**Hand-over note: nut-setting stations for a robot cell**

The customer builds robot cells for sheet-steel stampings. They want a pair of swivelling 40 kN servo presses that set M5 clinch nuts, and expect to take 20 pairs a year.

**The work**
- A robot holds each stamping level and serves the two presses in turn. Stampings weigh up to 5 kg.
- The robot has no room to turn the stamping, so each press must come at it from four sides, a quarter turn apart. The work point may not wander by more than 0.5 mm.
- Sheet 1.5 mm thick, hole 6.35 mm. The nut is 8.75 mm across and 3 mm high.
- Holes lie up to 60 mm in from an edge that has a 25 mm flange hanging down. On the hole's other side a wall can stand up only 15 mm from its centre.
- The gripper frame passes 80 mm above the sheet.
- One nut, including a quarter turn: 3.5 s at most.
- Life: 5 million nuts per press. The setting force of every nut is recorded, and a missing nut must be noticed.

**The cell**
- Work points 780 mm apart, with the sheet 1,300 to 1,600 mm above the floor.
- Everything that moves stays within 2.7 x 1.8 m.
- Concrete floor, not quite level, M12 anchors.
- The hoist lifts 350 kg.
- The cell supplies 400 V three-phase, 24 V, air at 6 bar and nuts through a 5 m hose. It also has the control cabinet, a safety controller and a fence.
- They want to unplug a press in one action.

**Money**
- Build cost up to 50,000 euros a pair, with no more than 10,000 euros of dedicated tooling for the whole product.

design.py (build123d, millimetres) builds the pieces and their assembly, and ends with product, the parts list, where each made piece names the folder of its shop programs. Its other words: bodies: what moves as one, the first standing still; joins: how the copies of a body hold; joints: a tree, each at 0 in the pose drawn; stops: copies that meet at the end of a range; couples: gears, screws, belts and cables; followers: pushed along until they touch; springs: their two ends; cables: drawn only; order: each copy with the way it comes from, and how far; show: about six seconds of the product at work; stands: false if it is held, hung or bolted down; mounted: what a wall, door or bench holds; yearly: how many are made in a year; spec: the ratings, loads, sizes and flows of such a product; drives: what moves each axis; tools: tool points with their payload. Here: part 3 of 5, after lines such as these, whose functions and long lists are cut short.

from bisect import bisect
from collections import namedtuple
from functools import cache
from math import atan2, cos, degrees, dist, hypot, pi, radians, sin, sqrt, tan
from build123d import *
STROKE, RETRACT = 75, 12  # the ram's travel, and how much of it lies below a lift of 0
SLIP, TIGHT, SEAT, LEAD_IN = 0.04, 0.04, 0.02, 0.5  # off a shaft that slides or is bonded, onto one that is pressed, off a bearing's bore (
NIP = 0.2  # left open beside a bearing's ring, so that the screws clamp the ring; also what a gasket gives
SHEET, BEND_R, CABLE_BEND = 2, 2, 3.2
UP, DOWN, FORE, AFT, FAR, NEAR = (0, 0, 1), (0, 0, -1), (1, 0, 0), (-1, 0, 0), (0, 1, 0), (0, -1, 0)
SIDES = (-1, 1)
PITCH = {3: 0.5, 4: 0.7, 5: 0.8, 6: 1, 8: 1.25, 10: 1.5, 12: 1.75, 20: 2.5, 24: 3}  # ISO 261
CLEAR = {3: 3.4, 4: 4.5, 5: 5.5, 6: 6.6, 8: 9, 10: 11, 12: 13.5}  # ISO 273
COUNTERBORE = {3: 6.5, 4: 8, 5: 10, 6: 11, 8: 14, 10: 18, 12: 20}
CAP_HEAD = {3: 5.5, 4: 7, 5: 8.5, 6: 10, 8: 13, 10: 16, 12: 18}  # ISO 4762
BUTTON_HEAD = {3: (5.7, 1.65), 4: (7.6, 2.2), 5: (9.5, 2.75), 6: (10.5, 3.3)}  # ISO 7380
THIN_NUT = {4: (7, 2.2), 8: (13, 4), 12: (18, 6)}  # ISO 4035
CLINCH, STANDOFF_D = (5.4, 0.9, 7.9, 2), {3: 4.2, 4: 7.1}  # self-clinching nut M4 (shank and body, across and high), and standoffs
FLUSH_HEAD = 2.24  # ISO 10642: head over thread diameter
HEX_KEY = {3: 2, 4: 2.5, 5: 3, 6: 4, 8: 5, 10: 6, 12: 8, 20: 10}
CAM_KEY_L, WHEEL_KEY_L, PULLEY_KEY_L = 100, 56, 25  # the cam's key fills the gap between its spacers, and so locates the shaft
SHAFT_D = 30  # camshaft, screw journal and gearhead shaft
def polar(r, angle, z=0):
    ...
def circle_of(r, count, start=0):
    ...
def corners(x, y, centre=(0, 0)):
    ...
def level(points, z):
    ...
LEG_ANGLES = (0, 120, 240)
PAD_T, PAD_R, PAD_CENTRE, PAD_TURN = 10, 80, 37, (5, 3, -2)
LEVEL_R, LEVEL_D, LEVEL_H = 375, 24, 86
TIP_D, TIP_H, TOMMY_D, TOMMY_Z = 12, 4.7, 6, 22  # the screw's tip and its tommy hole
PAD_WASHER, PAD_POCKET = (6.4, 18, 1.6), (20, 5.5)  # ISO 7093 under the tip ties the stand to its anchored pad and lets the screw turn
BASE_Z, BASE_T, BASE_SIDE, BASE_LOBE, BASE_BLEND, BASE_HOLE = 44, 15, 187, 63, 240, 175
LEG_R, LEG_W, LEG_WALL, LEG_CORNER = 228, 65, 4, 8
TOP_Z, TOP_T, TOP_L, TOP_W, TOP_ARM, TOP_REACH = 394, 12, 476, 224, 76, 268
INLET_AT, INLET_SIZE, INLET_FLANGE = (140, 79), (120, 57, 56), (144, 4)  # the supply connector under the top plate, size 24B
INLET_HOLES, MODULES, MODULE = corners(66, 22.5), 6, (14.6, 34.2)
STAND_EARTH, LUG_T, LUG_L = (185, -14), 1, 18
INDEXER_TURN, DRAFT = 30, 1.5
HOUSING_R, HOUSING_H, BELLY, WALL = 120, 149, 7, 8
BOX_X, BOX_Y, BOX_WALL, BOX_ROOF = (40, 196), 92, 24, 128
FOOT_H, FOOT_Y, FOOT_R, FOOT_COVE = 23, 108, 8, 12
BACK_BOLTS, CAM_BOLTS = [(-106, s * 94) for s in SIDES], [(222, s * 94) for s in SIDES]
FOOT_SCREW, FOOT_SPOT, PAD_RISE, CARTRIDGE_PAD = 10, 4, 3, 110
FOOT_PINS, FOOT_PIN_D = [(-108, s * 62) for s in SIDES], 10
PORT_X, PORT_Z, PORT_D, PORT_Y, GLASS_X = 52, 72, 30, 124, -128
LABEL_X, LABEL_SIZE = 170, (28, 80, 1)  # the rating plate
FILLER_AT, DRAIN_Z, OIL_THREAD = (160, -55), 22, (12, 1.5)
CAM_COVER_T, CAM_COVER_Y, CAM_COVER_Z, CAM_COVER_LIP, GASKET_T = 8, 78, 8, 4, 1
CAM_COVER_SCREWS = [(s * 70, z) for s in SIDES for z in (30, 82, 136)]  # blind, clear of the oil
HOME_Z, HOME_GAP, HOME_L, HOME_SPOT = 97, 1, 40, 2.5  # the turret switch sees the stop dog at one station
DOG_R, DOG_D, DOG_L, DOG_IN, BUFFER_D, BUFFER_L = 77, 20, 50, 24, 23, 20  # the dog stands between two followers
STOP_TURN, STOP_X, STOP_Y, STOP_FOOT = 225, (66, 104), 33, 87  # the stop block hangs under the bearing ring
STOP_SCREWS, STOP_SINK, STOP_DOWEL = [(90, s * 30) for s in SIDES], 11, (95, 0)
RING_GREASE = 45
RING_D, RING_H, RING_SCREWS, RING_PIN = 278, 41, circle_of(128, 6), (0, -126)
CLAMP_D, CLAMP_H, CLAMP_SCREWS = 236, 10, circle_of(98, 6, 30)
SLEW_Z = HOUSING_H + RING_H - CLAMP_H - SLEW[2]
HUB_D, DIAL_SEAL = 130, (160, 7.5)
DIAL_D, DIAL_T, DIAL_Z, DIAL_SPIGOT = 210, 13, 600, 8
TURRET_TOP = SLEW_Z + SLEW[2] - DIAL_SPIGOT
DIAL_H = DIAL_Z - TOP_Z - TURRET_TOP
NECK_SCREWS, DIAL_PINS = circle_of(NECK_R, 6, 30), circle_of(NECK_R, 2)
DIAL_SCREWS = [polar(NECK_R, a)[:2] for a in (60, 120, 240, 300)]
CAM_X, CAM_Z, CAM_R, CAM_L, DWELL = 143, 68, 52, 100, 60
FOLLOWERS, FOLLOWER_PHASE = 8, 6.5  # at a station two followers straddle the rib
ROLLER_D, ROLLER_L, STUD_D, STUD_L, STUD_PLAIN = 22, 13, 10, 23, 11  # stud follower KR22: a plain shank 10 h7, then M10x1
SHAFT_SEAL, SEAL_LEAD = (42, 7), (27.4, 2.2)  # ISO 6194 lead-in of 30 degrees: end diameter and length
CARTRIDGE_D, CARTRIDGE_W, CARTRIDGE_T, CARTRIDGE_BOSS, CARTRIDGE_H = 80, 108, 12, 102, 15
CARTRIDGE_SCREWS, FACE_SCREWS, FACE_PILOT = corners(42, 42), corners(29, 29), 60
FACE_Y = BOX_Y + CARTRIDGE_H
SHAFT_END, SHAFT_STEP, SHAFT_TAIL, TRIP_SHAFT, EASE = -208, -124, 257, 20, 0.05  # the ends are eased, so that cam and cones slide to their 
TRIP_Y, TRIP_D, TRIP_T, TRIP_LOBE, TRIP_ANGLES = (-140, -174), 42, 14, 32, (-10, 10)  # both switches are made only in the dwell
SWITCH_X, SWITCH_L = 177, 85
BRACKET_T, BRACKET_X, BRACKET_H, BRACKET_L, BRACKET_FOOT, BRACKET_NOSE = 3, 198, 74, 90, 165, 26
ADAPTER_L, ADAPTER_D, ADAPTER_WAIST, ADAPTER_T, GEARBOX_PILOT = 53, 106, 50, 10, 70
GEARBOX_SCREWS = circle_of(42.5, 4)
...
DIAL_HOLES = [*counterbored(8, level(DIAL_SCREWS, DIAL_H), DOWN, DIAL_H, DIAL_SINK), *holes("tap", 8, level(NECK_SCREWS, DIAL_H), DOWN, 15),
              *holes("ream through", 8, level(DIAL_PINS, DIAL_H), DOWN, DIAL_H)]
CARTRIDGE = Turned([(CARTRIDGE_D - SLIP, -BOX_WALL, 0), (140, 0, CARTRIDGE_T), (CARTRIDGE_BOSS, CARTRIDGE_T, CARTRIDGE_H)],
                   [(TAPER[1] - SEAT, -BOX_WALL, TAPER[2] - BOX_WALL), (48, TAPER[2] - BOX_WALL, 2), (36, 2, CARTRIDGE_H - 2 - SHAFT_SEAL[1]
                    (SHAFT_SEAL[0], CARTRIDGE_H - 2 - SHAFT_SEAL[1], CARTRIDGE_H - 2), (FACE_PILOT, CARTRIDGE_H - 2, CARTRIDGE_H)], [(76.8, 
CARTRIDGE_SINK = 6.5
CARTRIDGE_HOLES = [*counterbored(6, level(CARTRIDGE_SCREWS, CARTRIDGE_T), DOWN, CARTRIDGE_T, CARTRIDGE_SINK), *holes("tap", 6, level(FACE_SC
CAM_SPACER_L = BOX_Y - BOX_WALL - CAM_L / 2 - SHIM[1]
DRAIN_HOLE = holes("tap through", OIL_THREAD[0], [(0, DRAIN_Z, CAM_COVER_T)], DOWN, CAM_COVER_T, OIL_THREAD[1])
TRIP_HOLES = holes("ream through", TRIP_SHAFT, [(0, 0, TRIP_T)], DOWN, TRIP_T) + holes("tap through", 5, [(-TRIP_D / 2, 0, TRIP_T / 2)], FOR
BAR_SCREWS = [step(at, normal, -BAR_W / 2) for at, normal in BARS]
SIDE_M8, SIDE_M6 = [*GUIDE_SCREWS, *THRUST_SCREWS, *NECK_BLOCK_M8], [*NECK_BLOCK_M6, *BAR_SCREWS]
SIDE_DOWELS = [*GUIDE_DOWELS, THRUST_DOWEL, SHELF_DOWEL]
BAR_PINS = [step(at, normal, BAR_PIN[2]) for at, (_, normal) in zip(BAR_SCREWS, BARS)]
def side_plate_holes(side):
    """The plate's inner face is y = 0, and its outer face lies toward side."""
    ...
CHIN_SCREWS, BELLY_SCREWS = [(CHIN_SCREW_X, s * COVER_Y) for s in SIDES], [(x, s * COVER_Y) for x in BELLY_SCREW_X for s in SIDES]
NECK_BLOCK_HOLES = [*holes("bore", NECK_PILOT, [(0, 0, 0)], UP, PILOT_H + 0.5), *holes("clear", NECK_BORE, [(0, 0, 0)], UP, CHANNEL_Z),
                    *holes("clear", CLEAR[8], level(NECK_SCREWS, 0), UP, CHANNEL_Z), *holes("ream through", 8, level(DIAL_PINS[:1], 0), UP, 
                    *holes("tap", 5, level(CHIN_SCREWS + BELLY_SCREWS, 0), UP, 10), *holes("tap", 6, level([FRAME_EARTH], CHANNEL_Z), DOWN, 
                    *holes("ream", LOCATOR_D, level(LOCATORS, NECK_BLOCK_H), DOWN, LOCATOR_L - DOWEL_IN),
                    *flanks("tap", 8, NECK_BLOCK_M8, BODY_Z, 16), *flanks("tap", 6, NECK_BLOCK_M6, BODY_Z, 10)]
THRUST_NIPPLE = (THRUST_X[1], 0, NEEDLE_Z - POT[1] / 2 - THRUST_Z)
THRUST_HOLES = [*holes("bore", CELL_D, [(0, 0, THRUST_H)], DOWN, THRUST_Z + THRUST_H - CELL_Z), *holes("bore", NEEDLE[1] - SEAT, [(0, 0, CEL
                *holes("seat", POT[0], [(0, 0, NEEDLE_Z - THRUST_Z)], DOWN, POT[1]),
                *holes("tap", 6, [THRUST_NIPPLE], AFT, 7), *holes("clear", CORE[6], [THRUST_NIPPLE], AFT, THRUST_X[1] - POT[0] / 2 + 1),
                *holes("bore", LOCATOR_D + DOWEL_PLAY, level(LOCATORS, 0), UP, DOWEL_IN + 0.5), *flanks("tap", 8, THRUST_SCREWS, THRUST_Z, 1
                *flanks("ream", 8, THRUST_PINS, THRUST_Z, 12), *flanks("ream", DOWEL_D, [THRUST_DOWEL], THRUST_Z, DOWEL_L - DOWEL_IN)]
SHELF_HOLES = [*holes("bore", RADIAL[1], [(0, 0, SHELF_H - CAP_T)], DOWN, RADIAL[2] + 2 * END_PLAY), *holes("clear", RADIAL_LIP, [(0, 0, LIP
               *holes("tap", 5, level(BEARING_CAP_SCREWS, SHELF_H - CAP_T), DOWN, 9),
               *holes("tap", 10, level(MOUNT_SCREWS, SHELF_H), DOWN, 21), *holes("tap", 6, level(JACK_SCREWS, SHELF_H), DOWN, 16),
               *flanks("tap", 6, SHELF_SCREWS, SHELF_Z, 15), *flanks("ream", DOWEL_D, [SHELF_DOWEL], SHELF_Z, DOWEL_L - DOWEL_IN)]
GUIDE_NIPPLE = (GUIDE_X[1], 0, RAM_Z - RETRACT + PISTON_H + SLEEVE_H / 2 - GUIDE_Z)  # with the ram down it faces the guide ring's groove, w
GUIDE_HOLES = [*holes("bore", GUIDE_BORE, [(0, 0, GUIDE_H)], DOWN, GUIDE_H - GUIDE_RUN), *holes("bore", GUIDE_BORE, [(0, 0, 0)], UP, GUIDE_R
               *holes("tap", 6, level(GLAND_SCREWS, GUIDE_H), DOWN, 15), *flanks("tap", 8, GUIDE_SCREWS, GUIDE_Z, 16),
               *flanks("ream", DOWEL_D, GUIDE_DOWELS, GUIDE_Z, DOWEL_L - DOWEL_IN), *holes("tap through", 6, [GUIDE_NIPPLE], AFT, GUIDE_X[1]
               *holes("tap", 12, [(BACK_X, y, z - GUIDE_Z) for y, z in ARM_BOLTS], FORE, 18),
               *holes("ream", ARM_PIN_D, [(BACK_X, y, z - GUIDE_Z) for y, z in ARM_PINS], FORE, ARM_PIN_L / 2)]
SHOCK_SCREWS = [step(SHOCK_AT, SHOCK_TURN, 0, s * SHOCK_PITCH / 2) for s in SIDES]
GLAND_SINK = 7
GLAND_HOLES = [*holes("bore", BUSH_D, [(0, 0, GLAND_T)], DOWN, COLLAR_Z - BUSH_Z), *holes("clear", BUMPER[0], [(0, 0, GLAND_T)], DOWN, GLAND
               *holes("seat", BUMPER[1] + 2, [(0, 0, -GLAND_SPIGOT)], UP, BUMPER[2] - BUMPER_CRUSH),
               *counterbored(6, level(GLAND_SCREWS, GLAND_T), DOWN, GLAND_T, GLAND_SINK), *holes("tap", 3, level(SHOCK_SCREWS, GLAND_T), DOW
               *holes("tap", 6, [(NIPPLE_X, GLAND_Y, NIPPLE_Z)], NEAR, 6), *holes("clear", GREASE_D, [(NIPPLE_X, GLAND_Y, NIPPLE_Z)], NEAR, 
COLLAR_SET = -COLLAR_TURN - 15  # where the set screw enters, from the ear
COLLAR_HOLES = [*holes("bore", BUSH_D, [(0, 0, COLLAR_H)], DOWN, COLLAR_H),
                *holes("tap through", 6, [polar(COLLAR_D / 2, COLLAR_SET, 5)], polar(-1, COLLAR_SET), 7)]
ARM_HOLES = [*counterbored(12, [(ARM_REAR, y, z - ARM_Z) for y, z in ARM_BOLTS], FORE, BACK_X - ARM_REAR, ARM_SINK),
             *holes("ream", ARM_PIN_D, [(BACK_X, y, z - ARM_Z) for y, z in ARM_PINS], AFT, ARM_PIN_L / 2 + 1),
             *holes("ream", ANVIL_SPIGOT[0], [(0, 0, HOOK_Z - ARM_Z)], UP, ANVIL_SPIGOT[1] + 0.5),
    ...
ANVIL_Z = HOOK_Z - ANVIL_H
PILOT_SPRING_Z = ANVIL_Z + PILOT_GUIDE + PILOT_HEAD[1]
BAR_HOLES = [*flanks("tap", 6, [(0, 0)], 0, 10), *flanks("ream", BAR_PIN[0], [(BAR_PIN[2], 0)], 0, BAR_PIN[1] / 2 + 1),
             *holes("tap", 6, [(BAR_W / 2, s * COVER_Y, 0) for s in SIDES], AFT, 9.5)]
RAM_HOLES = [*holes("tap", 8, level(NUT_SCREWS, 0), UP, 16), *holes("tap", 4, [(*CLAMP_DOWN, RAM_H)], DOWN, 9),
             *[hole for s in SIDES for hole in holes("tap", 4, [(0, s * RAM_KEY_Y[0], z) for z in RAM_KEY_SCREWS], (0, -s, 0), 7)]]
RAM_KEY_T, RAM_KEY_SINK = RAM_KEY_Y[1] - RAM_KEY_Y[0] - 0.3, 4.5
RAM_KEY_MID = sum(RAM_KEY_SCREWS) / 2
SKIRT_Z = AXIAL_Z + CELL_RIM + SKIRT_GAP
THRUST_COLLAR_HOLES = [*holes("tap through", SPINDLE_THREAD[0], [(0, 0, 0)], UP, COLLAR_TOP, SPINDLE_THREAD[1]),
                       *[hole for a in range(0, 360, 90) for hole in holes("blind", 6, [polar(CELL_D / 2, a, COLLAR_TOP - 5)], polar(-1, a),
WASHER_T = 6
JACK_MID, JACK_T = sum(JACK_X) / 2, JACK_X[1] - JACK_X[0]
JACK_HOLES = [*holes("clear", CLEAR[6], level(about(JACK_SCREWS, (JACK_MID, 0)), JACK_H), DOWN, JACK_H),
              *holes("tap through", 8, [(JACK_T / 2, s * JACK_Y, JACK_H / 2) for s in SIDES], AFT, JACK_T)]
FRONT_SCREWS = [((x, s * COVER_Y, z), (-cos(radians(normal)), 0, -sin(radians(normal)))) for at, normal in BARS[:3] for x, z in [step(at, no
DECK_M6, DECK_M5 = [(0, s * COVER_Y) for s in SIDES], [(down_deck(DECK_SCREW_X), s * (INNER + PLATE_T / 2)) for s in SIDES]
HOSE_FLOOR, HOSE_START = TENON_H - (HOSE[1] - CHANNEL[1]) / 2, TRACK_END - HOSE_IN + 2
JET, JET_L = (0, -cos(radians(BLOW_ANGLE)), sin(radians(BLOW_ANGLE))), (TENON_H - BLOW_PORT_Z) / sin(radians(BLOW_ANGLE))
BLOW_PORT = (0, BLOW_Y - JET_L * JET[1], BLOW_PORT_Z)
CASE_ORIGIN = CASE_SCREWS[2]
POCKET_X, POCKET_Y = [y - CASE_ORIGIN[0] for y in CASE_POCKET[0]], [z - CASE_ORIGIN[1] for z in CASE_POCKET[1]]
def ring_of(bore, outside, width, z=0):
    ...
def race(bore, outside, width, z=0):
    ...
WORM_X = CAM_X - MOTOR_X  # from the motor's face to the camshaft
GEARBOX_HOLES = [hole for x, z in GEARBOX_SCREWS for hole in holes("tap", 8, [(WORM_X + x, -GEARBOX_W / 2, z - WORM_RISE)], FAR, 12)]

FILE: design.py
def make_index_motor():
    with BuildPart() as motor:
        with BuildSketch(Plane.YZ) as section:
            Rectangle(MOTOR_W, MOTOR_W)
            chamfer(section.vertices(), 8)
        extrude(amount=-MOTOR_L)
        with BuildSketch():
            outline([(-MOTOR_L, 0), (-MOTOR_L, 62), (-MOTOR_L - 12, 62, 1.5), (-MOTOR_L - 12, 60), (-MOTOR_L - 22, 60, 1.5), (-MOTOR_L - 22, 58), (-MOTOR_L - BELL_L, 58, 5),
                     (-MOTOR_L - BELL_L, 27), (3 - MOTOR_L - BELL_L, 24), (3 - MOTOR_L - BELL_L, 21), (1 - MOTOR_L - BELL_L, 19), (1 - MOTOR_L - BELL_L, 0)])
        revolve(axis=Axis.X)
        for y, z in corners(49, 49):
            rod(19, (-MOTOR_L, y, z), (-MOTOR_L - 14, y, z))
            rod(9, (-MOTOR_L, y, z), (-MOTOR_L - 19, y, z))
        with BuildSketch(Plane.XZ.offset(-MOTOR_W / 2)):
            panel((-188, -80), (-54, 60), 10)
        extrude(amount=-30)
        with BuildSketch(Plane.XZ.offset(-MOTOR_W / 2 - 30)):
            panel((-190, -78), (-56, 63), 12)
        extrude(amount=-10)
        rod(28, (-186, *GLAND_AT), (6 - GLAND_END, *GLAND_AT))
        rod(22, (-186, *GLAND_AT), (-GLAND_END, *GLAND_AT))
        rod(22, (-186, GLAND_AT[0], GLAND_AT[1] - 38), (-192, GLAND_AT[0], GLAND_AT[1] - 38))  # the spare entry's plug
        rod(12, (5 - GLAND_END, *GLAND_AT), (-GLAND_END, *GLAND_AT), Mode.SUBTRACT)
        rod(66, (-20, 0, 0), (-140, 0, 0), Mode.SUBTRACT)
        rod(92, (-158, 0, 0), (-170, 0, 0), Mode.SUBTRACT)
        rod(20, (0, 0, 0), (-185, 0, 0), Mode.SUBTRACT)
    return motor.part


def make_index_rotor():
    """Brake disc, cage, shaft and worm."""
    with BuildPart() as rotor:
        for d, x0, x1 in [(20 - SLIP, -184, WORM_X + 69), (90, -167, -161), (65, -130, -30), (WORM_D, WORM_X - 35, WORM_X + 35)]:
            rod(d, (x0, 0, 0), (x1, 0, 0))
    return rotor.part


def make_proximity_switch(d, length):
    with BuildPart() as switch:
        rod(d, 0, length)
        rod(d / 2, length, length + d * 0.7)
    return switch.part


def make_sight_glass():
    with BuildPart() as glass:
        rod(20, -10, 0)
        rod(26, 0, 4)
        rod(18, 1, 4, Mode.SUBTRACT)
    return glass.part


def make_inlet():
    """The hood plugs in from below; the lines leave by glands in its long sides."""
    with BuildPart() as inlet:
        block(both(INLET_FLANGE[0]), both(INLET_SIZE[1]), (-INLET_FLANGE[1], 0))
        block(both(INLET_SIZE[0]), both(INLET_SIZE[1]), (-INLET_SIZE[2], 0))
        with BuildSketch(Plane.XY.offset(-INLET_SIZE[2])):
            RectangleRounded(INLET_SIZE[0] - 8, MODULE[1] + 4, 3)
            with GridLocations(MODULE[0] + 1, 0, MODULES, 1):
                Rectangle(*MODULE, mode=Mode.SUBTRACT)
        extrude(amount=14, mode=Mode.SUBTRACT)
        drill(holes("clear", CLEAR[5], level(INLET_HOLES, 0), DOWN, INLET_FLANGE[1]))
    return inlet.part


def make_force_ring():
    with BuildPart() as cell:
        turn(Turned([(CELL_D - SLIP, 0, CELL_H + CELL_RIM)], [(36, 0, CELL_H), (AXIAL[1] + SLIP, CELL_H, CELL_H + CELL_RIM)]))
    return cell.part


def make_axial_washer():
    return ring_of(AXIAL[0] + 2, AXIAL[1], 5)


def make_axial_rollers():
    """The shaft washer with the roller cage under it."""
    with BuildPart() as cage:
        add(race(AXIAL[0], AXIAL[1] - 1, 5, AXIAL[2] - 5))
        add(ring_of(AXIAL[0] + 5, AXIAL[1] - 5, AXIAL[2] - 10, 5))
    return cage.part


SCREW_L, SHOULDER = RAM_Z + STROKE - RETRACT - JOURNAL_Z, RADIAL_Z + RADIAL[2] - JOURNAL_Z
PULLEY_KEY_Z = PULLEY_Z + PULLEY_H / 2
THREAD_Z = (SKIRT_Z - JOURNAL_Z, PULLEY_Z + 1 - JOURNAL_Z)


def make_needle_bearing():
    """The cup with its needles, which run on the spindle's hardened end."""
    with BuildPart() as cup:
        add(race(NEEDLE[0] + 1, *NEEDLE[1:]))
        add(ring_of(NEEDLE[0] + SLIP, NEEDLE[1] - 1, NEEDLE[2] - 3, 1.5))
    return cup.part


def make_ball_screw():
    with BuildPart() as screw:
        turn(Turned([(NEEDLE[0], 0, THREAD_Z[0]), (SPINDLE_THREAD[0], *THREAD_Z), (SHAFT_D, THREAD_Z[1], SHOULDER), (SCREW_D, SHOULDER, SCREW_L)]))
        keyseat(PULLEY_KEY_Z - JOURNAL_Z - PULLEY_KEY_L / 2, PULLEY_KEY_Z - JOURNAL_Z + PULLEY_KEY_L / 2)
    return screw.part


NUT_PORT_HOLES = [*holes("tap", 6, [(*NUT_PORT, -NUT_FLANGE_T)], UP, 7), *holes("clear", 3, [(*NUT_PORT, -NUT_FLANGE_T / 2)], NEAR, NUT_PORT[1] - SCREW_D / 2 + 1)]


def make_ball_nut():
    section = Turned([(NUT_D, -NUT_L, -NUT_FLANGE_T), (NUT_FLANGE, -NUT_FLANGE_T, 0), (NUT_D - SLIP, 0, NUT_PILOT)], [(SCREW_D + SLIP, -NUT_L, NUT_PILOT)])
    return turned_piece(section, holes("clear", CLEAR[8], level(NUT_SCREWS, 0), DOWN, NUT_FLANGE_T) + NUT_PORT_HOLES)


TOOTH_TIP = PITCH_R - 0.7


def make_pulley(flanged):
    with BuildPart() as pulley:
        with BuildSketch():
            Circle(TOOTH_TIP)
            with PolarLocations(TOOTH_TIP - 0.9, TEETH):
                Circle(2.5, mode=Mode.SUBTRACT)
        extrude(amount=PULLEY_H)
        for z in (0, PULLEY_H - 3) * flanged:
            rod(2 * PITCH_R + 7, z, z + 3)
        keyed_bore(0, PULLEY_H)
    return pulley.part


def make_belt():
    """Its back lies on the pulleys' tips; its teeth are left off"""
    with BuildPart() as belt:
        with BuildSketch(), Locations((SERVO_X / 2, 0)):
            SlotCenterToCenter(-SERVO_X, 2 * TOOTH_TIP + 5)
            SlotCenterToCenter(-SERVO_X, 2 * TOOTH_TIP, mode=Mode.SUBTRACT)
        extrude(amount=BELT_W / 2, both=True)
    return belt.part


GEARHEAD_HOLES = holes("tap", 8, level(SERVO_SCREWS, 0), UP, 18) + holes("tap", 8, level(SERVO_SCREWS, GEARHEAD_H), DOWN, 18)
OUTPUT_END = PULLEY_Z + 1 - GEARHEAD_Z
OUTPUT_HOLE = holes("tap", 10, [(0, 0, OUTPUT_END)], UP, 20)


def make_gearhead_case():
    with BuildPart() as case:
        with BuildSketch() as section:
            Rectangle(GEARHEAD_W, GEARHEAD_W)
            chamfer(section.vertices(), 5)
            with Locations(*[(GEARHEAD_W / 2, s * 38) for s in SIDES]):
                Circle(6, mode=Mode.SUBTRACT)
        extrude(amount=GEARHEAD_H)
        rod(GEARHEAD_PILOT - SLIP, -MOUNT_T, 0)
        for d, z0, z1 in [(45, -MOUNT_T, 30), (100, 30, 85), (50, 85, GEARHEAD_H), (SERVO_PILOT, GEARHEAD_H - 4, GEARHEAD_H)]:
            rod(d, z0, z1, Mode.SUBTRACT)
        for d, x, z in [(10, -42, 52), (5, -42, 81), (5, 24, 78)]:
            rod(d, (x, -GEARHEAD_W / 2, z), (x, 3 - GEARHEAD_W / 2, z), Mode.SUBTRACT)
        drill(GEARHEAD_HOLES + holes("clear", COUNTERBORE[5], [(HUB_SCREW[0], 0, HUB_SCREW[2])], FAR, GEARHEAD_W / 2))
    return case.part


def make_gearhead_output():
    """Output shaft, carrier and three planets."""
    with BuildPart() as carrier:
        turn(Turned([(SHAFT_D, OUTPUT_END, PULLEY_Z + PULLEY_H - GEARHEAD_Z), (45 - SLIP, PULLEY_Z + PULLEY_H - GEARHEAD_Z, 31), (90, 31, 48)]))
        for x, y in circle_of(31, 3):
            rod(36, (x, y, 48), (x, y, 80))
        keyseat(PULLEY_KEY_Z - GEARHEAD_Z - PULLEY_KEY_L / 2, PULLEY_KEY_Z - GEARHEAD_Z + PULLEY_KEY_L / 2)
        drill(OUTPUT_HOLE)
    return carrier.part


HUB_THREAD = holes("tap through", 5, [(HUB_SCREW[0], 0, HUB_SCREW[2])], NEAR, 22)


def make_gearhead_input():
    """Sun wheel and clamping hub."""
    x, y, z = HUB_SCREW
    with BuildPart() as hub:
        turn(Turned([(25, 50, 86), (50 - SLIP, 86, z + 10)], [(0, 50, GEARHEAD_H - 42), (SERVO_SHAFT, GEARHEAD_H - 42, z + 10)]))
        block((0, 25), both(1.5), (z - 10, z + 10), Mode.SUBTRACT)
        block((0, 25), both(50), (z - 10, z - 9), Mode.SUBTRACT)
        drill(counterbored(5, [(x, 25, z)], NEAR, 25, 25 - y) + HUB_THREAD)
    return hub.part


def make_servo_stator():
    with BuildPart() as servo:
        with BuildSketch() as section:
            Rectangle(SERVO_W, SERVO_W)
            chamfer(section.vertices(), 5)
        extrude(amount=SERVO_H)
        with BuildSketch(Plane.XY.offset(SERVO_FLUTE)), Locations(*corners(SERVO_W / 2, SERVO_W / 2)):
            RectangleRounded(40, 40, 8)
        extrude(amount=SERVO_H, mode=Mode.SUBTRACT)
        for z in SERVO_SEAMS:
            with BuildSketch(Plane.XY.offset(z)):
                Rectangle(2 * SERVO_W, 2 * SERVO_W)
                Rectangle(SERVO_W - 1.5, SERVO_W - 1.5, mode=Mode.SUBTRACT)
            extrude(amount=1, mode=Mode.SUBTRACT)
        rod(SERVO_PILOT - SLIP, -3, 0)
        for d, z0, z1 in [(25, -3, 176), (62, 22, 112), (74, 126, 136), (42, 160, 168)]:
            rod(d, z0, z1, Mode.SUBTRACT)
        drill(holes("clear", CLEAR[8], level(SERVO_SCREWS, 0), UP, SERVO_FLUTE))
    return servo.part


def make_servo_rotor():
    """Shaft, magnets, brake disc and encoder disc."""
    with BuildPart() as rotor:
        for d, z0, z1 in [(SERVO_SHAFT, -40, -3), (25 - SLIP, -3, 175), (61, 26, 108), (72, 128, 134), (40, 163, 165)]:
            rod(d, z0, z1)
    return rotor.part


def make_servo_socket():
    """An angled M23 socket; its origin is at its top."""
    reach = SERVO_X - SERVO_W / 2 - PLUG_X
    with BuildPart() as socket:
        rod(PLUG_D, -PLUG_H, 0)
        rod(PLUG_D - 3, (0, 0, -PLUG_D / 2 - 1), (reach, 0, -PLUG_D / 2 - 1))
        block((reach - 4, reach), both(PLUG_D), (-PLUG_D - 1, -1))
        block((-PLUG_D / 2 - 2, PLUG_D / 2), both(12), (-PLUG_H + 8, 0))
        block((-4, 4), both(PLUG_D + 2), (-PLUG_H + 8, 0))
        rod(PLUG_D + 2, -PLUG_H + 4, -PLUG_H + 8)
    return socket.part


def make_socket_ring():
    with BuildPart() as ring:
        rod(PLUG_D - 1, -PLUG_RING, 0)
        rod(14, -PLUG_RING, 3 - PLUG_RING, Mode.SUBTRACT)
    return ring.part


def make_shock_sensor():
    with BuildPart() as sensor:
        with BuildSketch():
            RectangleRounded(*SHOCK_SIZE[:2], 4)
        extrude(amount=SHOCK_SIZE[2])
        with BuildSketch(Plane.XY.offset(SHOCK_SIZE[2] / 2 + 1)):
            outline([(0, -SHOCK_SIZE[1] / 2 + 1), (5, -SHOCK_SIZE[1] / 2 + 1), (5, -19), (7.5, -19), (7.5, -31), (6.5, -31), (4.5, -SHOCK_PLUG), (0, -SHOCK_PLUG)])
        revolve(axis=Axis((0, 0, SHOCK_SIZE[2] / 2 + 1), FAR))
        drill(holes("clear", CLEAR[3], [(0, s * SHOCK_PITCH / 2, 0) for s in SIDES], UP, SHOCK_SIZE[2]))
    return sensor.part


def make_junction_box():
    with BuildPart() as box:
        with BuildSketch():
            panel((POCKET_X[0] + 0.1, POCKET_X[1] - 0.1), (POCKET_Y[0] + 0.1, POCKET_Y[1] - 0.1), 3)
        extrude(amount=CASE_POCKET[2])
    return box.part


def make_feed_hose():
    with BuildPart() as hose:
        with BuildSketch():
            panel(both(HOSE[0]), (HOSE_START, HOSE_START + HOSE_L))
            panel(both(FERRULE[0]), FERRULE[1:], 1.6)
        extrude(amount=HOSE[1] / 2, both=True)
        block(both(CHANNEL[0]), (HOSE_START, HOSE_START + HOSE_L), both(CHANNEL[1]), Mode.SUBTRACT)
    return hose.part


def make_air_fitting():
    with BuildPart() as fitting:
        rod(5, -4, 0)
        rod(8, 0, 14)
        rod(BLOW_D, -4, 14, Mode.SUBTRACT)
    return fitting.part


def make_grease_nipple():
    with BuildPart() as nipple:
        rod(6, -5, NIPPLE_L - 3)
        hexagon(8, 0, NIPPLE_L - 10)
        with Locations((0, 0, NIPPLE_L - 3.3)):
            Sphere(3.3)
        rod(2, -5, NIPPLE_L - 8, Mode.SUBTRACT)
    return nipple.part


def make_short_nipple():
    with BuildPart() as nipple:
        rod(6, -5, 0)
        hexagon(7, 0, 3)
        rod(4.5, 3, 7)
        with Locations((0, 0, 7.5)):
            Sphere(3.3)
        rod(2, -5, 5, Mode.SUBTRACT)
    return nipple.part


def make_angled_nipple():
    """Its head points along x."""
    with BuildPart() as nipple:
        rod(6, -5, 0)
        block(both(9), both(9), (0, 14))
        rod(4.5, (0, 0, 10), (9, 0, 10))
        with Locations((10, 0, 10)):
            Sphere(3.3)
        rod(2, -5, 11, Mode.SUBTRACT)
    return nipple.part


CATCH_SEAT = CATCH_BALL / 2 - CATCH_OUT  # the ball's centre, behind the plunger's face


def make_ball_plunger():
    """Its origin is on its face, and its spring is left out"""
    with BuildPart() as plunger:
        rod(4, 0, CATCH_L)
        hexagon(2, CATCH_L, -2, Mode.SUBTRACT)
        rod(CATCH_BALL + SLIP, CATCH_SEAT, CATCH_L - 3, Mode.SUBTRACT)
        with Locations((0, 0, CATCH_SEAT)):
            Sphere((CATCH_BALL + SLIP) / 2, mode=Mode.SUBTRACT)
    return plunger.part


def make_plunger_ball():
    with BuildPart() as ball, Locations((0, 0, CATCH_SEAT)):
        Sphere(CATCH_BALL / 2)
    return ball.part


def make_grommet(hole, bore):
    with BuildPart() as grommet:
        rod(hole + 4, -2, 0)
        rod(hole, 0, SHEET)
        rod(hole + 4, SHEET, SHEET + 2)
        rod(bore, -2, SHEET + 2, Mode.SUBTRACT)
    return grommet.part


def make_blanking_plug():
    with BuildPart() as plug:
        rod(SERVICE_HOLES[0][1], -5, 0)
        rod(SERVICE_HOLES[0][1] + 4, 0, 1.5)
    return plug.part


def make_earth_lug():
    with BuildPart() as lug:
        add(ring_of(6.4, 12, LUG_T))
        block((4, LUG_L), both(4), (0, LUG_T))
        rod(5, (8, 0, 2.6), (LUG_L, 0, 2.6))
    return lug.part


def make_pull_dowel(d, length):
    with BuildPart() as pin:
        add(make_fastener(f"ISO2338 {d}x{length}"))
        rod(d / 2 + 1, length - d, length, Mode.SUBTRACT)
    return pin.part


def make_rail():
    with BuildPart() as rail:
        with BuildSketch(Plane.XZ):
            half = [(13.5, 0), (13.5, RAIL_H - 1), (RAIL_W / 2, RAIL_H - 1), (RAIL_W / 2, RAIL_H), (12.5, RAIL_H), (12.5, 1)]
            outline([*half, *[(-x, z) for x, z in half[::-1]]])
        extrude(amount=RAIL_L / 2, both=True)
        drill(holes("clear", CLEAR[4], [(0, y, 0) for y in RAIL_SCREWS], UP, 1))
    return rail.part


def make_rail_module(size):
    with BuildPart() as module:
        block(both(size[0]), both(size[1]), (RAIL_H - 4, RAIL_H + size[2]))
        block(both(RAIL_W), both(size[1]), (RAIL_H - 1, RAIL_H), Mode.SUBTRACT)
        block(both(RAIL_W - 4), both(size[1]), (0, RAIL_H), Mode.SUBTRACT)
    return module.part


def make_valve():
    with BuildPart() as valve:
        block(both(VALVE_SIZE[0]), both(VALVE_SIZE[1]), (0, VALVE_SIZE[2]))
        drill(holes("clear", CLEAR[4], [(s * VALVE_PITCH / 2, 0, 0) for s in SIDES], UP, VALVE_SIZE[2]))
    return valve.part


def hexagon(across, z, height, mode=Mode.ADD):
    with BuildSketch(Plane.XY.offset(z)) as section:
        RegularPolygon(across / 2, 6, major_radius=False)
    extrude(section.sketch, height, mode=mode)


@cache
def make_fastener(name):
    """A standard screw, pin, nut or washer, by its name."""
    standard, size = name.split()
    d, length = ([float(n) for n in size.lstrip("M").split("x")] + [0])[:2]
    with BuildPart() as part:
        if standard == "ISO2338":
            rod(d, 0, length)
            chamfer(part.edges().filter_by(GeomType.CIRCLE), d / 10)
        elif standard == "ISO7089":
            add(ring_of(d + 0.5, 2 * d, d / 5))
        elif standard == "STANDOFF":
            add(ring_of(d, STANDOFF_D[d], length))
        elif standard == "CLINCH":
            add(ring_of(d, *CLINCH[2:]))
            add(ring_of(d, *CLINCH[:2], -CLINCH[1]))
        elif standard == "ISO4035":
            hexagon(THIN_NUT[d][0], 0, THIN_NUT[d][1])
            rod(d, 0, d, Mode.SUBTRACT)
        else:
            rod(d, -length, 0)
        if standard == "ISO4762":
            rod(CAP_HEAD[d], 0, d)
            hexagon(HEX_KEY[d] * 1.2, d, -d / 2, Mode.SUBTRACT)
        elif standard == "ISO7380":
            across, high = BUTTON_HEAD[d]
            with BuildSketch(Plane.XZ):
                with BuildLine():
                    rim = Polyline((0.36 * d, high), (0, high), (0, 0), (across / 2, 0), (across / 2, high / 7))
                    RadiusArc(rim @ 1, rim @ 0, -0.65 * across)
                make_face()
            revolve(axis=Axis.Z)
            hexagon(HEX_KEY[d] * 0.85, high, -0.6 * high, Mode.SUBTRACT)
        elif standard == "ISO10642":
            Cone(d / 2, FLUSH_HEAD * d / 2, (FLUSH_HEAD - 1) * d / 2, align=(Align.CENTER, Align.CENTER, Align.MAX))
            hexagon(HEX_KEY[d], 0, -0.4 * d, Mode.SUBTRACT)
        elif standard == "ISO4017":
            hexagon(CAP_HEAD[d], 0, 0.66 * d)
        elif standard == "ISO4026":
            hexagon(d / 2, 0, -min(0.5 * d, 0.4 * length), Mode.SUBTRACT)
    return part.part


# ================================================================ where everything sits, in one station
def high(z):
    return Pos(0, 0, z)


def turned_z(angle):
    return Rot(0, 0, angle)


def seats(points, along, frame=Location()):
    return [frame * seated(p, along) for p in points]


def facing(x, z, normal):
    """A frame on a face of the press that is square to the side plates."""
    return Plane(origin=(x, 0, z), x_dir=(sin(radians(normal)), 0, -cos(radians(normal))), z_dir=(cos(radians(normal)), 0, sin(radians(normal)))).location


def side_seats(points, y):
    return [seated((x, s * y, z), (0, -s, 0)) for s in SIDES for x, z in points]


HERE, FLIP = Location(), Rot(180, 0, 0)
INDEXER = high(TOP_Z) * turned_z(INDEXER_TURN)
CAM_AXIS = INDEXER * Plane(origin=(CAM_X, 0, CAM_Z), x_dir=FORE, z_dir=FAR).location
ENDS = [CAM_AXIS * FLIP * high(BOX_Y), CAM_AXIS * high(BOX_Y)]
WINDOW = INDEXER * Plane(origin=(BOX_X[1], 0, 0), x_dir=FAR, z_dir=FORE).location
RING, ADAPTER_AT = INDEXER * high(HOUSING_H), CAM_AXIS * high(FACE_Y)
GEARMOTOR = INDEXER * Pos(MOTOR_X, GEARBOX_Y, CAM_Z + WORM_RISE)
SWITCHES = [INDEXER * seated((SWITCH_X, y, CAM_Z), AFT) for y in TRIP_Y]
HOME_SWITCH = INDEXER * seated((0, DOG_R + BUFFER_D / 2 + HOME_GAP, HOME_Z), NEAR)
STOP_AT, ENCODER_AT = INDEXER * high(STOP_FOOT) * turned_z(STOP_TURN), CAM_AXIS * high(GEARBOX_Y + GEARBOX_W / 2)
TRIPS = [high(y - TRIP_T / 2) * turned_z(a) for y, a in zip(TRIP_Y, TRIP_ANGLES)]
TURRET_AT, DIAL_AT = high(TOP_Z + CAM_Z) * turned_z(FOLLOWER_PHASE), high(TOP_Z + TURRET_TOP)
GEARHEAD, SERVO = Pos(SERVO_X, 0, GEARHEAD_Z), Pos(SERVO_X, 0, SERVO_Z)
SOCKETS = [Pos(PLUG_X, s * PLUG_Y, SERVO_Z + SERVO_H) for s in SIDES]
SENSOR_AT, COLLAR_AT = Pos(*SHOCK_AT, COLLAR_Z) * turned_z(SHOCK_TURN), high(COLLAR_Z) * turned_z(COLLAR_TURN)
RAM_KEYS = [Plane(origin=(0, s * RAM_KEY_Y[0], RAM_Z + RAM_KEY_MID), x_dir=(-s, 0, 0), z_dir=(0, s, 0)).location for s in SIDES]
OVALS = [Plane(origin=(OVAL_AT[0], s * BODY_W / 2, OVAL_AT[1]), x_dir=(cos(radians(OVAL_TILT)), 0, sin(radians(OVAL_TILT))), z_dir=(0, s, 0)).location for s in SIDES]
DECK, LID, PAN = facing(*BARS[3][0], BARS[3][1]), facing(*TAIL_KNEE, 90 + LID_ANGLE), facing(*TAIL_ROOT, 90 + PAN_ANGLE)
CASE = Plane(origin=(HEAD_W / 2, *CASE_ORIGIN), x_dir=FAR, z_dir=FORE).location
RAIL_TOP = PAN * high(STANDOFF_H - SHEET)
STAND_LUG, FRAME_LUG = INDEXER * Pos(*STAND_EARTH, -TOP_T) * FLIP * turned_z(-90), Pos(*FRAME_EARTH, BODY_Z + CHANNEL_Z) * turned_z(180)
TRACK = high(HEAD_Z + HEAD_H)
BLOW_AT, CATCH = TRACK * seated(BLOW_PORT, JET), high(FLOOR_Z) * seated((CHANNEL[0] / 2, *CATCH_AT), AFT)
EYES = [seated((-CHANNEL[0] / 2 - EYE_BACK, y, z), FORE) for y, z in EYE_AT]

Piece = namedtuple("Piece", "body places entry")
PIECES = {}
BLACK, ORANGE, GREY, PALE, BRIGHT = "#202124 paint", "#d97a12 paint", "#70747d paint", "#a4a8b6 paint", "chrome"
S235, S355, DC01, C45, CRMO, O1 = "mild steel S235", "structural steel S355", "steel DC01", "steel C45", "alloy steel 42CrMo4", "tool steel O1"
IRON, ALU, BRONZE, NBR = "cast iron", "aluminium 6061-T6", "phosphor bronze", "rubber NBR"


def thread(d, pitch, start, end, male=True):
    return {"male": male, "d": d, "pitch": pitch, "from": list(start), "to": list(end)}


def tapped(table):
    return [thread(h.d, h.pitch, h.at, Vector(h.at) + Vector(h.along) * h.depth, False) for h in table if h.kind.startswith("tap")]


def made(name, body, places, material, finish, **more):
    PIECES[name] = Piece(body, places, {"folder": name.lower().replace(" ", "_"), "material": material, "finish": finish, **more})


def bought(name, body, places, sold_as, finish="steel", material="steel", **more):
    PIECES[name] = Piece(body, places, {"bought": sold_as, "finish": finish, "material": material, **more})


def standard(name, body, places, sold_as, finish="zinc steel"):
    PIECES[name] = Piece(body, places, {"bought": sold_as, "finish": finish})


made("Floor pad", "stand", [Pos(polar(LEVEL_R, a)) * turned_z(a + t) for a, t in zip(LEG_ANGLES, PAD_TURN)], S235, BLACK)

made("Levelling screw", "stand", [Pos(polar(LEVEL_R, a, PAD_T)) for a in LEG_ANGLES], C45, "zinc steel",
     threads=[thread(LEVEL_D, PITCH[LEVEL_D], (0, 0, 0), (0, 0, LEVEL_H)), *tapped(LEVELLING_HOLES)])
bought("Pad washer", "stand", [Pos(polar(LEVEL_R, a, PAD_T - TIP_H)) * FLIP for a in LEG_ANGLES], "large washer ISO 7093, 6.4 x 18 x 1.6", "zinc steel")
standard("Pad screw", "stand", seats([polar(LEVEL_R, a, PAD_T - TIP_H - PAD_WASHER[2]) for a in LEG_ANGLES], UP), "ISO7380 M6x12")
made("Base plate", "stand", [high(BASE_Z)], S235, BLACK, threads=tapped(BASE_HOLES))
made("Leg", "stand", [turned_z(a) * Pos(LEG_R, 0, BASE_Z + BASE_T) for a in LEG_ANGLES], S235, BLACK)
made("Top plate", "stand", [INDEXER], S235, BLACK, threads=tapped(TOP_HOLES))
bought("Supply connector", "stand", [INDEXER * Pos(*INLET_AT, -TOP_T)],
       "heavy-duty connector size 24B with six modules: 400 V 16 A twice, two encoders, Ethernet with 24 V, switches, air", GREY, "aluminium", grams=850)
standard("Connector screw", "stand", seats(level(INLET_SCREWS, -TOP_T - INLET_FLANGE[1]), UP, INDEXER), "ISO4762 M5x12")
LUG_NAME = "ring terminal M6 with a toothed face, for the earth wire"
bought("Stand earth lug", "stand", [STAND_LUG], LUG_NAME, "brass", "brass")
standard("Stand earth screw", "stand", [STAND_LUG * high(LUG_T)], "ISO4762 M6x10")

made("Housing", "stand", [INDEXER], IRON, GREY, threads=tapped(HOUSING_HOLES))
standard("Back foot screw", "stand", seats(level(BACK_BOLTS, -TOP_T), UP, INDEXER), f"ISO10642 M{FOOT_SCREW}x30")
standard("Foot screw", "stand", seats(level(CAM_BOLTS, FOOT_H - FOOT_SPOT), DOWN, INDEXER), f"ISO4762 M{FOOT_SCREW}x30")
standard("Foot dowel", "stand", [INDEXER * Pos(*p, -TOP_T) for p in FOOT_PINS], f"ISO2338 {FOOT_PIN_D}x24")
made("Stand pipe", "stand", [INDEXER], C45, "steel")
bought("Sight glass", "stand", seats([(GLASS_X, 0, PORT_Z)], FORE, INDEXER), "oil sight glass M20x1.5", GREY, "aluminium", threads=[thread(20, 1.5, (0, 0, 0), (0, 0, -10))])
bought("Oil plug", "stand", [INDEXER * seated((PORT_X, s * (PORT_Y - 10), PORT_Z), (0, -s, 0)) for s in SIDES], "taper plug DIN 906 M20x1.5", "blackened steel", threads=[thread(20, 1.5, (0, 0, 0), (0, 0, -10))])
bought("Filler plug", "stand", [INDEXER * Pos(*FILLER_AT, HOUSING_H), WINDOW * Pos(0, DRAIN_Z, GASKET_T - NIP + CAM_COVER_T)], "taper plug DIN 906 M12x1.5", "blackened steel",
       threads=[thread(*OIL_THREAD, (0, 0, 0), (0, 0, -8))])  # the second drains the oil
made("Rating plate", "stand", [INDEXER * Pos(LABEL_X, 0, HOUSING_H)], "aluminium 5052-H32", "aluminium")
made("Bearing ring", "stand", [RING], C45, GREY, threads=tapped(RING_HOLES))
standard("Ring seal", "stand", [RING * high(sum(BEARING_RING.grooves[0][1:]) / 2)], "ORING 223x3", "black rubber")
standard("Ring screw", "stand", seats(level(RING_SCREWS, RING_H - 11), DOWN, RING), "ISO4762 M8x40", "blackened steel")
standard("Ring dowel", "stand", [RING * Pos(*RING_PIN, -12)], "ISO2338 8x50")
NIPPLE = dict(sold_as="grease nipple DIN 71412 A M6", finish="zinc steel", threads=[thread(6, PITCH[6], (0, 0, 0), (0, 0, -5))])
bought("Ring nipple", "stand", seats([RING_NIPPLE], polar(-1, RING_GREASE), RING), **NIPPLE)
made("Stop block", "stand", [STOP_AT], C45, "blackened steel")
standard("Stop block screw", "stand", seats(level(STOP_SCREWS, STOP_SINK), UP, STOP_AT), "ISO4762 M10x50", "blackened steel")
standard("Stop block dowel", "stand", [STOP_AT * Pos(*STOP_DOWEL, STOP_H - 12)], "ISO2338 10x24")
bought("Slewing outer ring", "stand", [INDEXER * high(SLEW_Z) * turned_z(RING_GREASE)], "crossed-roller bearing RB12025UU, sealed", grams=1600)
bought("Slewing inner ring", "press", [high(TOP_Z + SLEW_Z)], "crossed-roller bearing RB12025UU, sealed", grams=1020)
made("Clamp ring", "stand", [RING * high(RING_H - CLAMP_H)], C45, GREY)
standard("Clamp screw", "stand", seats(level(CLAMP_SCREWS, RING_H), DOWN, RING), "ISO10642 M6x20")
bought("Dial seal", "stand", [RING * high(RING_H - DIAL_SEAL[1])], "lip seal 130x160x7.5 NBR", "black rubber", NBR)
made("Turret", "turret", [TURRET_AT], C45, "steel", threads=tapped(TURRET_HOLES + FOLLOWER_HOLES))
CAM_SET = "globoidal cam reducer set, 4 stations, 300 deg index and 60 deg dwell, hardened and ground, with eight stud followers KR22"
bought("Cam follower", "turret", [TURRET_AT * seated(polar(FOLLOWER_R, a), polar(-1, a)) for a in FOLLOWER_ANGLES], CAM_SET, grams=45,
       threads=[thread(STUD_D, 1, (0, 0, -STUD_PLAIN), (0, 0, -STUD_L))])
standard("Stop dog", "turret", [TURRET_AT * Pos(DOG_AT) * high(-DOG_IN)], f"ISO2338 {DOG_D}x{DOG_L}")
bought("Buffer", "turret", [TURRET_AT * Pos(DOG_AT) * high(DOG_L - DOG_IN - BUFFER_L - 1)], "buffer sleeve 20 x 23 x 20, polyurethane 90 Shore A", "black rubber", "rubber")
made("Dial", "press", [DIAL_AT], C45, BRIGHT, threads=tapped(DIAL_HOLES))
standard("Dial screw", "press", seats(level(DIAL_SCREWS, DIAL_H - DIAL_SINK), DOWN, DIAL_AT), "ISO4762 M8x40")
standard("Dial dowel", "press", [DIAL_AT * Pos(*p, -9) for p in DIAL_PINS], "ISO2338 8x50")
bought("Index cam", "camshaft", [HERE], CAM_SET, grams=4800)
made("Camshaft", "camshaft", [HERE], CRMO, "steel")
made("Trip shaft", "camshaft", [high(SHAFT_STEP)], C45, "steel")
bought("Cam key", "camshaft", [HERE], "parallel key DIN 6885 A 8x7x100")
made("Cam spacer", "camshaft", [FLIP * high(CAM_L / 2), high(CAM_L / 2)], C45, "steel")
bought("Cam shim", "camshaft", [flip * high(CAM_L / 2 + CAM_SPACER_L) for flip in (FLIP, HERE)], "shim ring DIN 988 30x42, 0.1 to 1 thick as the preload needs")
bought("Taper cone", "camshaft", [flip * high(BOX_Y - BOX_WALL) for flip in (FLIP, HERE)], "taper roller bearing 32006", grams=65)
bought("Taper cup", "stand", [end * high(-BOX_WALL) for end in ENDS], "taper roller bearing 32006", grams=105)
made("Cartridge", "stand", ENDS, C45, GREY, threads=tapped(CARTRIDGE_HOLES))
standard("Cartridge ring", "stand", [end * high(sum(CARTRIDGE.grooves[0][1:]) / 2) for end in ENDS], "ORING 76.5x2", "black rubber")
bought("Shaft seal", "stand", [end * high(CARTRIDGE_H - 2 - SHAFT_SEAL[1]) for end in ENDS], "lip seal 30x42x7 NBR", "black rubber", NBR)
standard("Cartridge screw", "stand", [p for end in ENDS for p in seats(level(CARTRIDGE_SCREWS, CARTRIDGE_T - CARTRIDGE_SINK), DOWN, end)], "ISO4762 M6x16")
made("Cam gasket", "stand", [WINDOW], NBR, "black rubber")
made("Cam cover", "stand", [WINDOW * high(GASKET_T - NIP)], S235, GREY, threads=tapped(DRAIN_HOLE))
standard("Cam cover screw", "stand", seats(level(CAM_COVER_SCREWS, GASKET_T - NIP + CAM_COVER_T), DOWN, WINDOW), "ISO7380 M6x16")
made("Trip cam", "camshaft", TRIPS, C45, "zinc steel", threads=tapped(TRIP_HOLES))
standard("Trip screw", "camshaft", [trip * seated((-TRIP_SHAFT / 2 - 10 + 0.01, 0, TRIP_T / 2), FORE) for trip in TRIPS], "ISO4026 M5x10", "blackened steel")
made("Switch bracket", "stand", [INDEXER * Pos(CAM_X, -FACE_Y, CAM_Z)], DC01, "zinc steel")
standard("Bracket screw", "stand", seats([(CAM_X + x, -FACE_Y - BRACKET_T, CAM_Z + z) for x, z in FACE_SCREWS if x > 0], FAR, INDEXER), "ISO7380 M6x10")
M12_SWITCH = dict(finish="black plastic", material="brass", grams=40)
bought("Cam switch", "stand", SWITCHES, "inductive switch M12x1, 4 mm range, 24 V PNP", threads=[thread(12, 1, (0, 0, 0), (0, 0, SWITCH_L))], **M12_SWITCH)
bought("Turret switch", "stand", [HOME_SWITCH], "inductive switch M12x1, short, 4 mm range, 24 V PNP", threads=[thread(12, 1, (0, 0, 0), (0, 0, HOME_L))], **M12_SWITCH)
standard("Switch nut", "stand", [at * high(BRACKET_X - SWITCH_X + z) for at in SWITCHES for z in (-THIN_NUT[12][1], BRACKET_T)] + seats([(0, HOUSING_R - HOME_SPOT, HOME_Z)], NEAR, INDEXER), "ISO4035 M12x1")
made("Gearbox adapter", "stand", [ADAPTER_AT], ALU, GREY)
standard("Adapter screw", "stand", seats(level(FACE_SCREWS, ADAPTER_T), DOWN, ADAPTER_AT), "ISO4762 M6x16")
standard("Gearbox screw", "stand", seats(level(GEARBOX_SCREWS, ADAPTER_L - ADAPTER_T), UP, ADAPTER_AT), "ISO4017 M8x20")
GEARMOTOR_NAME = "worm gearbox 40:1 with brake motor 400 V 0.37 kW 1700 rpm, slip clutch 90 N m, and safe multiturn absolute encoder on its output"
bought("Worm case", "stand", [GEARMOTOR], GEARMOTOR_NAME, PALE, "aluminium", grams=4400, threads=tapped(GEARBOX_HOLES))
bought("Index motor", "stand", [GEARMOTOR], GEARMOTOR_NAME, PALE, "aluminium", grams=7200)
bought("Cam encoder", "stand", [ENCODER_AT], GEARMOTOR_NAME, PALE, "aluminium", grams=300)
bought("Index rotor", "index rotor", [GEARMOTOR], GEARMOTOR_NAME, grams=3000)
bought("Worm wheel", "camshaft", [high(GEARBOX_Y)], GEARMOTOR_NAME, "bronze", "bronze", grams=1600)
bought("Wheel key", "camshaft", [high(GEARBOX_Y)], "parallel key DIN 6885 A 8x7x56")

made("Neck", "press", [high(DIAL_Z)], C45, "steel")
standard("Neck screw", "press", seats(level(NECK_SCREWS, BODY_Z + CHANNEL_Z), DOWN), "ISO4762 M8x100")
standard("Neck dowel", "press", [Pos(*DIAL_PINS[0], BODY_Z - 8)], "ISO2338 8x20")
made("Neck block", "press", [high(BODY_Z)], C45, "blackened steel", threads=tapped(NECK_BLOCK_HOLES))
bought("Frame earth lug", "press", [FRAME_LUG], LUG_NAME, "brass", "brass")
standard("Locating dowel", "press", [Pos(*p, THRUST_Z + DOWEL_IN - LOCATOR_L) for p in LOCATORS], f"ISO2338 {LOCATOR_D}x{LOCATOR_L}")
standard("Frame earth screw", "press", [FRAME_LUG * high(LUG_T)], "ISO4762 M6x10")
made("Cable comb", "press", [Plane(origin=(COMB_X, 0, BODY_Z + CHANNEL_Z), x_dir=FAR, z_dir=FORE).location], NBR, "black rubber")
made("Thrust block", "press", [high(THRUST_Z)], C45, "blackened steel", threads=tapped(THRUST_HOLES))
made("Bearing plate", "press", [high(SHELF_Z)], ALU, "aluminium", threads=tapped(SHELF_HOLES))
made("Bearing cap", "press", [high(SHELF_TOP - CAP_T)], S235, "zinc steel")
standard("Bearing cap screw", "press", seats(level(BEARING_CAP_SCREWS, SHELF_TOP), DOWN), "ISO10642 M5x12")
made("Guide block", "press", [high(GUIDE_Z)], C45, "blackened steel", threads=tapped(GUIDE_HOLES))
made("Near side plate", "press", [Pos(0, -INNER, BODY_Z)], S355, BLACK, threads=tapped(side_plate_holes(-1)))
made("Far side plate", "press", [Pos(0, INNER, BODY_Z)], S355, BLACK, threads=tapped(side_plate_holes(1)))
bought("Blanking plug", "press", side_seats([SERVICE_HOLES[0][0]], -INNER)[::-1], "ribbed blanking plug for a 22 mm hole", "black plastic", "LDPE")  # keeps fingers off the screw
standard("Frame screw", "press", side_seats(SIDE_M8, BODY_W / 2), "ISO10642 M8x25")
standard("Side screw", "press", side_seats(SIDE_M6, BODY_W / 2), "ISO10642 M6x20")
standard("Plate screw", "press", side_seats(SHELF_SCREWS, BODY_W / 2), "ISO10642 M6x25")
standard("Frame dowel", "press", side_seats(SIDE_DOWELS, INNER + DOWEL_IN - DOWEL_L), "ISO2338 16x24")
bought("Thrust pin", "press", side_seats(THRUST_PINS, INNER - PLATE_T), "pull dowel ISO 8735 8x24, hardened", "zinc steel")
made("Cover bar", "press", [Pos(x, 0, z) * Rot(0, -normal, 0) for (x, z), (_, normal) in zip(BAR_SCREWS, BARS)], S235, "zinc steel", threads=tapped(BAR_HOLES))
standard("Bar pin", "press", side_seats(BAR_PINS, INNER - BAR_PIN[1] / 2 - 1), f"ISO2338 {BAR_PIN[0]}x{BAR_PIN[1]}")
made("Guide flange", "press", [high(BODY_TOP)], C45, "chrome", threads=tapped(GLAND_HOLES))
standard("Flange screw", "press", seats(level(GLAND_SCREWS, COLLAR_Z - GLAND_SINK), DOWN), "ISO4762 M6x25")
bought("Grease nipple", "press", seats([(NIPPLE_X, GLAND_Y, BODY_TOP + NIPPLE_Z)], NEAR), "grease nipple DIN 71412 M6, long", "zinc steel", threads=[thread(6, PITCH[6], (0, 0, 0), (0, 0, -5))])
bought("Short nipple", "press", [high(THRUST_Z) * seated(THRUST_NIPPLE, AFT), high(GUIDE_Z) * seated(GUIDE_NIPPLE, AFT)], **NIPPLE)  # behind the front cover, as is the nut's
made("Ram bush", "press", [high(BUSH_Z)], BRONZE, "bronze")
made("Wiper collar", "press", [COLLAR_AT], ALU, "aluminium", threads=tapped(COLLAR_HOLES))
standard("Collar screw", "press", [COLLAR_AT * seated(polar((BUSH_D - SLIP) / 2 + 5, COLLAR_SET, 5), polar(-1, COLLAR_SET))], "ISO4026 M6x5")
bought("Wiper", "press", [high(COLLAR_Z + COLLAR_H) * FLIP], "rod wiper 46x56x6 polyurethane", "black rubber", "rubber")
bought("Shock sensor", "press", [SENSOR_AT], "vibration and shock sensor with M12 plug, 24 V IO-Link", "#e07a10 plastic", "PBT", grams=35)
standard("Shock sensor screw", "press", seats(level(SHOCK_SCREWS, COLLAR_Z + SHOCK_SIZE[2]), DOWN), "ISO7380 M3x25")
made("Arm", "press", [high(ARM_Z)], CRMO, BLACK, threads=tapped(ARM_HOLES))
standard("Arm bolt", "press", seats([(ARM_REAR + ARM_SINK, y, z) for y, z in ARM_BOLTS], FORE), "ISO4762 M12x80", "blackened steel")
standard("Shear pin", "press", seats([(BACK_X + ARM_PIN_L / 2, y, z) for y, z in ARM_PINS], FORE), "ISO2338 20x32")
made("Anvil", "press", [high(HOOK_Z)], O1, "steel")
standard("Anvil screw", "press", seats([(0, 0, HOOK_Z + ANVIL_SEAT)], DOWN), "ISO4762 M5x20")  # guides the pilot's spring, and stops the pilot
standard("Anvil set screw", "press", seats([(0, (ANVIL_SPIGOT[0] - SLIP) / 2 + 5 - 0.01, HOOK_Z + ANVIL_SPIGOT[1] / 2)], NEAR), "ISO4026 M4x5", "blackened steel")
made("Pilot", "pilot", [high(ANVIL_Z)], O1, "steel")
made("Pilot spring", "press", [high(PILOT_SPRING_Z)], "spring steel", "steel")

bought("Force ring", "press", [high(CELL_Z)], "ring force sensor 50 kN, 350 ohm bridge, 2 mV/V", material="stainless steel", grams=620)
bought("Axial washer", "press", [high(AXIAL_Z)], "axial roller bearing 81208", grams=80)
bought("Axial rollers", "screw", [high(AXIAL_Z)], "axial roller bearing 81208", grams=170)
bought("Needle bearing", "press", [high(NEEDLE_Z)], "drawn-cup needle bearing HK2012", grams=14)
made("Thrust collar", "screw", [high(SKIRT_Z)], CRMO, "steel", threads=tapped(THRUST_COLLAR_HOLES))
PULLEY_NAME, SCREW_NAME = "toothed pulley 36-8M-21, bored 30 H7 with keyway", "ball screw 40x10, ground, C 100 kN, ends machined and hardened"
bought("Screw pulley", "screw", [high(PULLEY_Z)], PULLEY_NAME + ", flanged", grams=1300)
bought("Screw key", "screw", [high(PULLEY_KEY_Z)], "parallel key DIN 6885 A 8x7x25")
made("Pulley spacer", "screw", [high(PULLEY_Z + PULLEY_H)], CRMO, "steel")
bought("Radial inner ring", "screw", [high(RADIAL_Z)], "ball bearing 6206-2RS", grams=70)
bought("Radial outer ring", "press", [high(RADIAL_Z)], "ball bearing 6206-2RS", grams=130)

bought("Ball screw", "screw", [high(JOURNAL_Z)], SCREW_NAME, grams=2200, threads=[thread(*SPINDLE_THREAD, *[(0, 0, z) for z in THREAD_Z])])
bought("Ball nut", "ram", [high(RAM_Z)], SCREW_NAME, grams=1900, threads=tapped(NUT_PORT_HOLES))
bought("Nut nipple", "ram", [Pos(*NUT_PORT, RAM_Z - NUT_FLANGE_T) * FLIP], **{**NIPPLE, "sold_as": "grease nipple DIN 71412 C M6, angled"})  # with the ram down it stands under the guide block
made("Nut bumper", "ram", [high(RAM_Z - NUT_L) * FLIP], NBR, "black rubber")
standard("Nut screw", "ram", seats(level(NUT_SCREWS, RAM_Z - NUT_FLANGE_T), UP), "ISO4762 M8x30")
made("Ram", "ram", [high(RAM_Z)], CRMO, "blackened steel", threads=tapped(RAM_HOLES))
made("Guide ring", "ram", [high(RAM_Z + PISTON_H)], BRONZE, "bronze")
made("Ram key", "ram", RAM_KEYS, BRONZE, "bronze")
standard("Ram key screw", "ram", [key * seated((0, z - RAM_KEY_MID, RAM_KEY_T - RAM_KEY_SINK), DOWN) for key in RAM_KEYS for z in RAM_KEY_SCREWS], "ISO4762 M4x12")
made("Bumper", "press", [high(BODY_TOP - GLAND_SPIGOT - BUMPER_CRUSH)], NBR, "black rubber")
made("Motor plate", "press", [Pos(SERVO_X, 0, SHELF_TOP)], S235, "zinc steel")
standard("Mount washer", "press", [Pos(*p, GEARHEAD_Z) for p in MOUNT_SCREWS], "ISO7089 M10")
standard("Mount screw", "press", seats(level(MOUNT_SCREWS, GEARHEAD_Z + 2), DOWN), "ISO4762 M10x35")
made("Jack block", "press", [Pos(JACK_MID, 0, SHELF_TOP)], S235, "zinc steel", threads=tapped(JACK_HOLES))
standard("Jack block screw", "press", seats(level(JACK_SCREWS, SHELF_TOP + JACK_H), DOWN), "ISO4762 M6x30")
standard("Jack screw", "press", seats([(MOUNT_X[1] + 45, s * JACK_Y, SHELF_TOP + JACK_H / 2) for s in SIDES], AFT), "ISO4762 M8x45")
GEARHEAD_NAME, SERVO_NAME, GLOSS = "planetary gearbox 5:1, frame 120, 3 arcmin", "servo motor 400 V 2.2 kW 7 N m, to 4500 rpm, with brake and absolute encoder", "#151516 paint"
bought("Gearhead case", "press", [GEARHEAD], GEARHEAD_NAME, GLOSS, "aluminium", grams=4600, threads=tapped(GEARHEAD_HOLES))
bought("Gearhead output", "drive pulley", [GEARHEAD], GEARHEAD_NAME, grams=2500, threads=tapped(OUTPUT_HOLE))
bought("Gearhead input", "servo rotor", [GEARHEAD], GEARHEAD_NAME, grams=600, threads=tapped(HUB_THREAD))
standard("Hub screw", "servo rotor", seats([HUB_SCREW], NEAR, GEARHEAD), "ISO4762 M5x20")
standard("Gearhead screw", "press", seats(level(SERVO_SCREWS, -MOUNT_T), UP, GEARHEAD), "ISO4762 M8x30")
bought("Drive pulley", "drive pulley", [Pos(SERVO_X, 0, PULLEY_Z)], PULLEY_NAME, grams=1250)
bought("Drive key", "drive pulley", [Pos(SERVO_X, 0, PULLEY_KEY_Z)], "parallel key DIN 6885 A 8x7x25")
made("End washer", "drive pulley", [Pos(SERVO_X, 0, PULLEY_Z - WASHER_T)], C45, "zinc steel")
standard("End screw", "drive pulley", seats([(SERVO_X, 0, PULLEY_Z - WASHER_T)], UP), "ISO4762 M10x25")
bought("Belt", "press", [high(PULLEY_KEY_Z)], "toothed belt 800-8M-21, carbon cord", "black rubber", "rubber", grams=80)
bought("Servo stator", "press", [SERVO], SERVO_NAME, GLOSS, "aluminium", grams=5600)
bought("Servo rotor", "servo rotor", [SERVO], SERVO_NAME, grams=2200)
bought("Servo socket", "press", SOCKETS, SERVO_NAME, PALE, "zinc", grams=120)
bought("Socket ring", "press", [at * high(-PLUG_H) for at in SOCKETS], SERVO_NAME, "#2a9d7c plastic", "PA6", grams=10)
standard("Servo screw", "press", seats(level(SERVO_SCREWS, SERVO_FLUTE), DOWN, SERVO), "ISO4762 M8x100", "blackened steel")

made("Front cover", "press", [high(BODY_Z)], DC01, ORANGE)
made("Belly cover", "press", [high(BODY_Z)], DC01, ORANGE)
made("Deck cover", "press", [DECK], DC01, ORANGE)
made("Oval cover", "press", OVALS, DC01, ORANGE)
standard("Front screw", "press", [seated(at, along) for at, along in FRONT_SCREWS], "ISO7380 M6x10")
standard("Belly screw", "press", seats(level(CHIN_SCREWS + BELLY_SCREWS, BODY_Z - SHEET), UP), "ISO7380 M5x10")
standard("Deck screw", "press", seats(level(DECK_M6, SHEET), DOWN, DECK), "ISO7380 M6x10")
standard("Deck edge screw", "press", seats(level(DECK_M5, SHEET), DOWN, DECK), "ISO7380 M5x10")
standard("Oval screw", "press", [p for oval in OVALS for p in seats(level(OVAL_SCREWS, SHEET), DOWN, oval)], "ISO7380 M5x10")
made("Near tail side", "press", [Pos(REAR_X, 0, BODY_Z)], DC01, BLACK)
made("Far tail side", "press", [Pos(REAR_X, 0, BODY_Z)], DC01, BLACK)
made("Tail bar", "press", [facing(REAR_X - SHEET, z, 180) for z in TAIL_SCREW_Z], S355, BLACK)
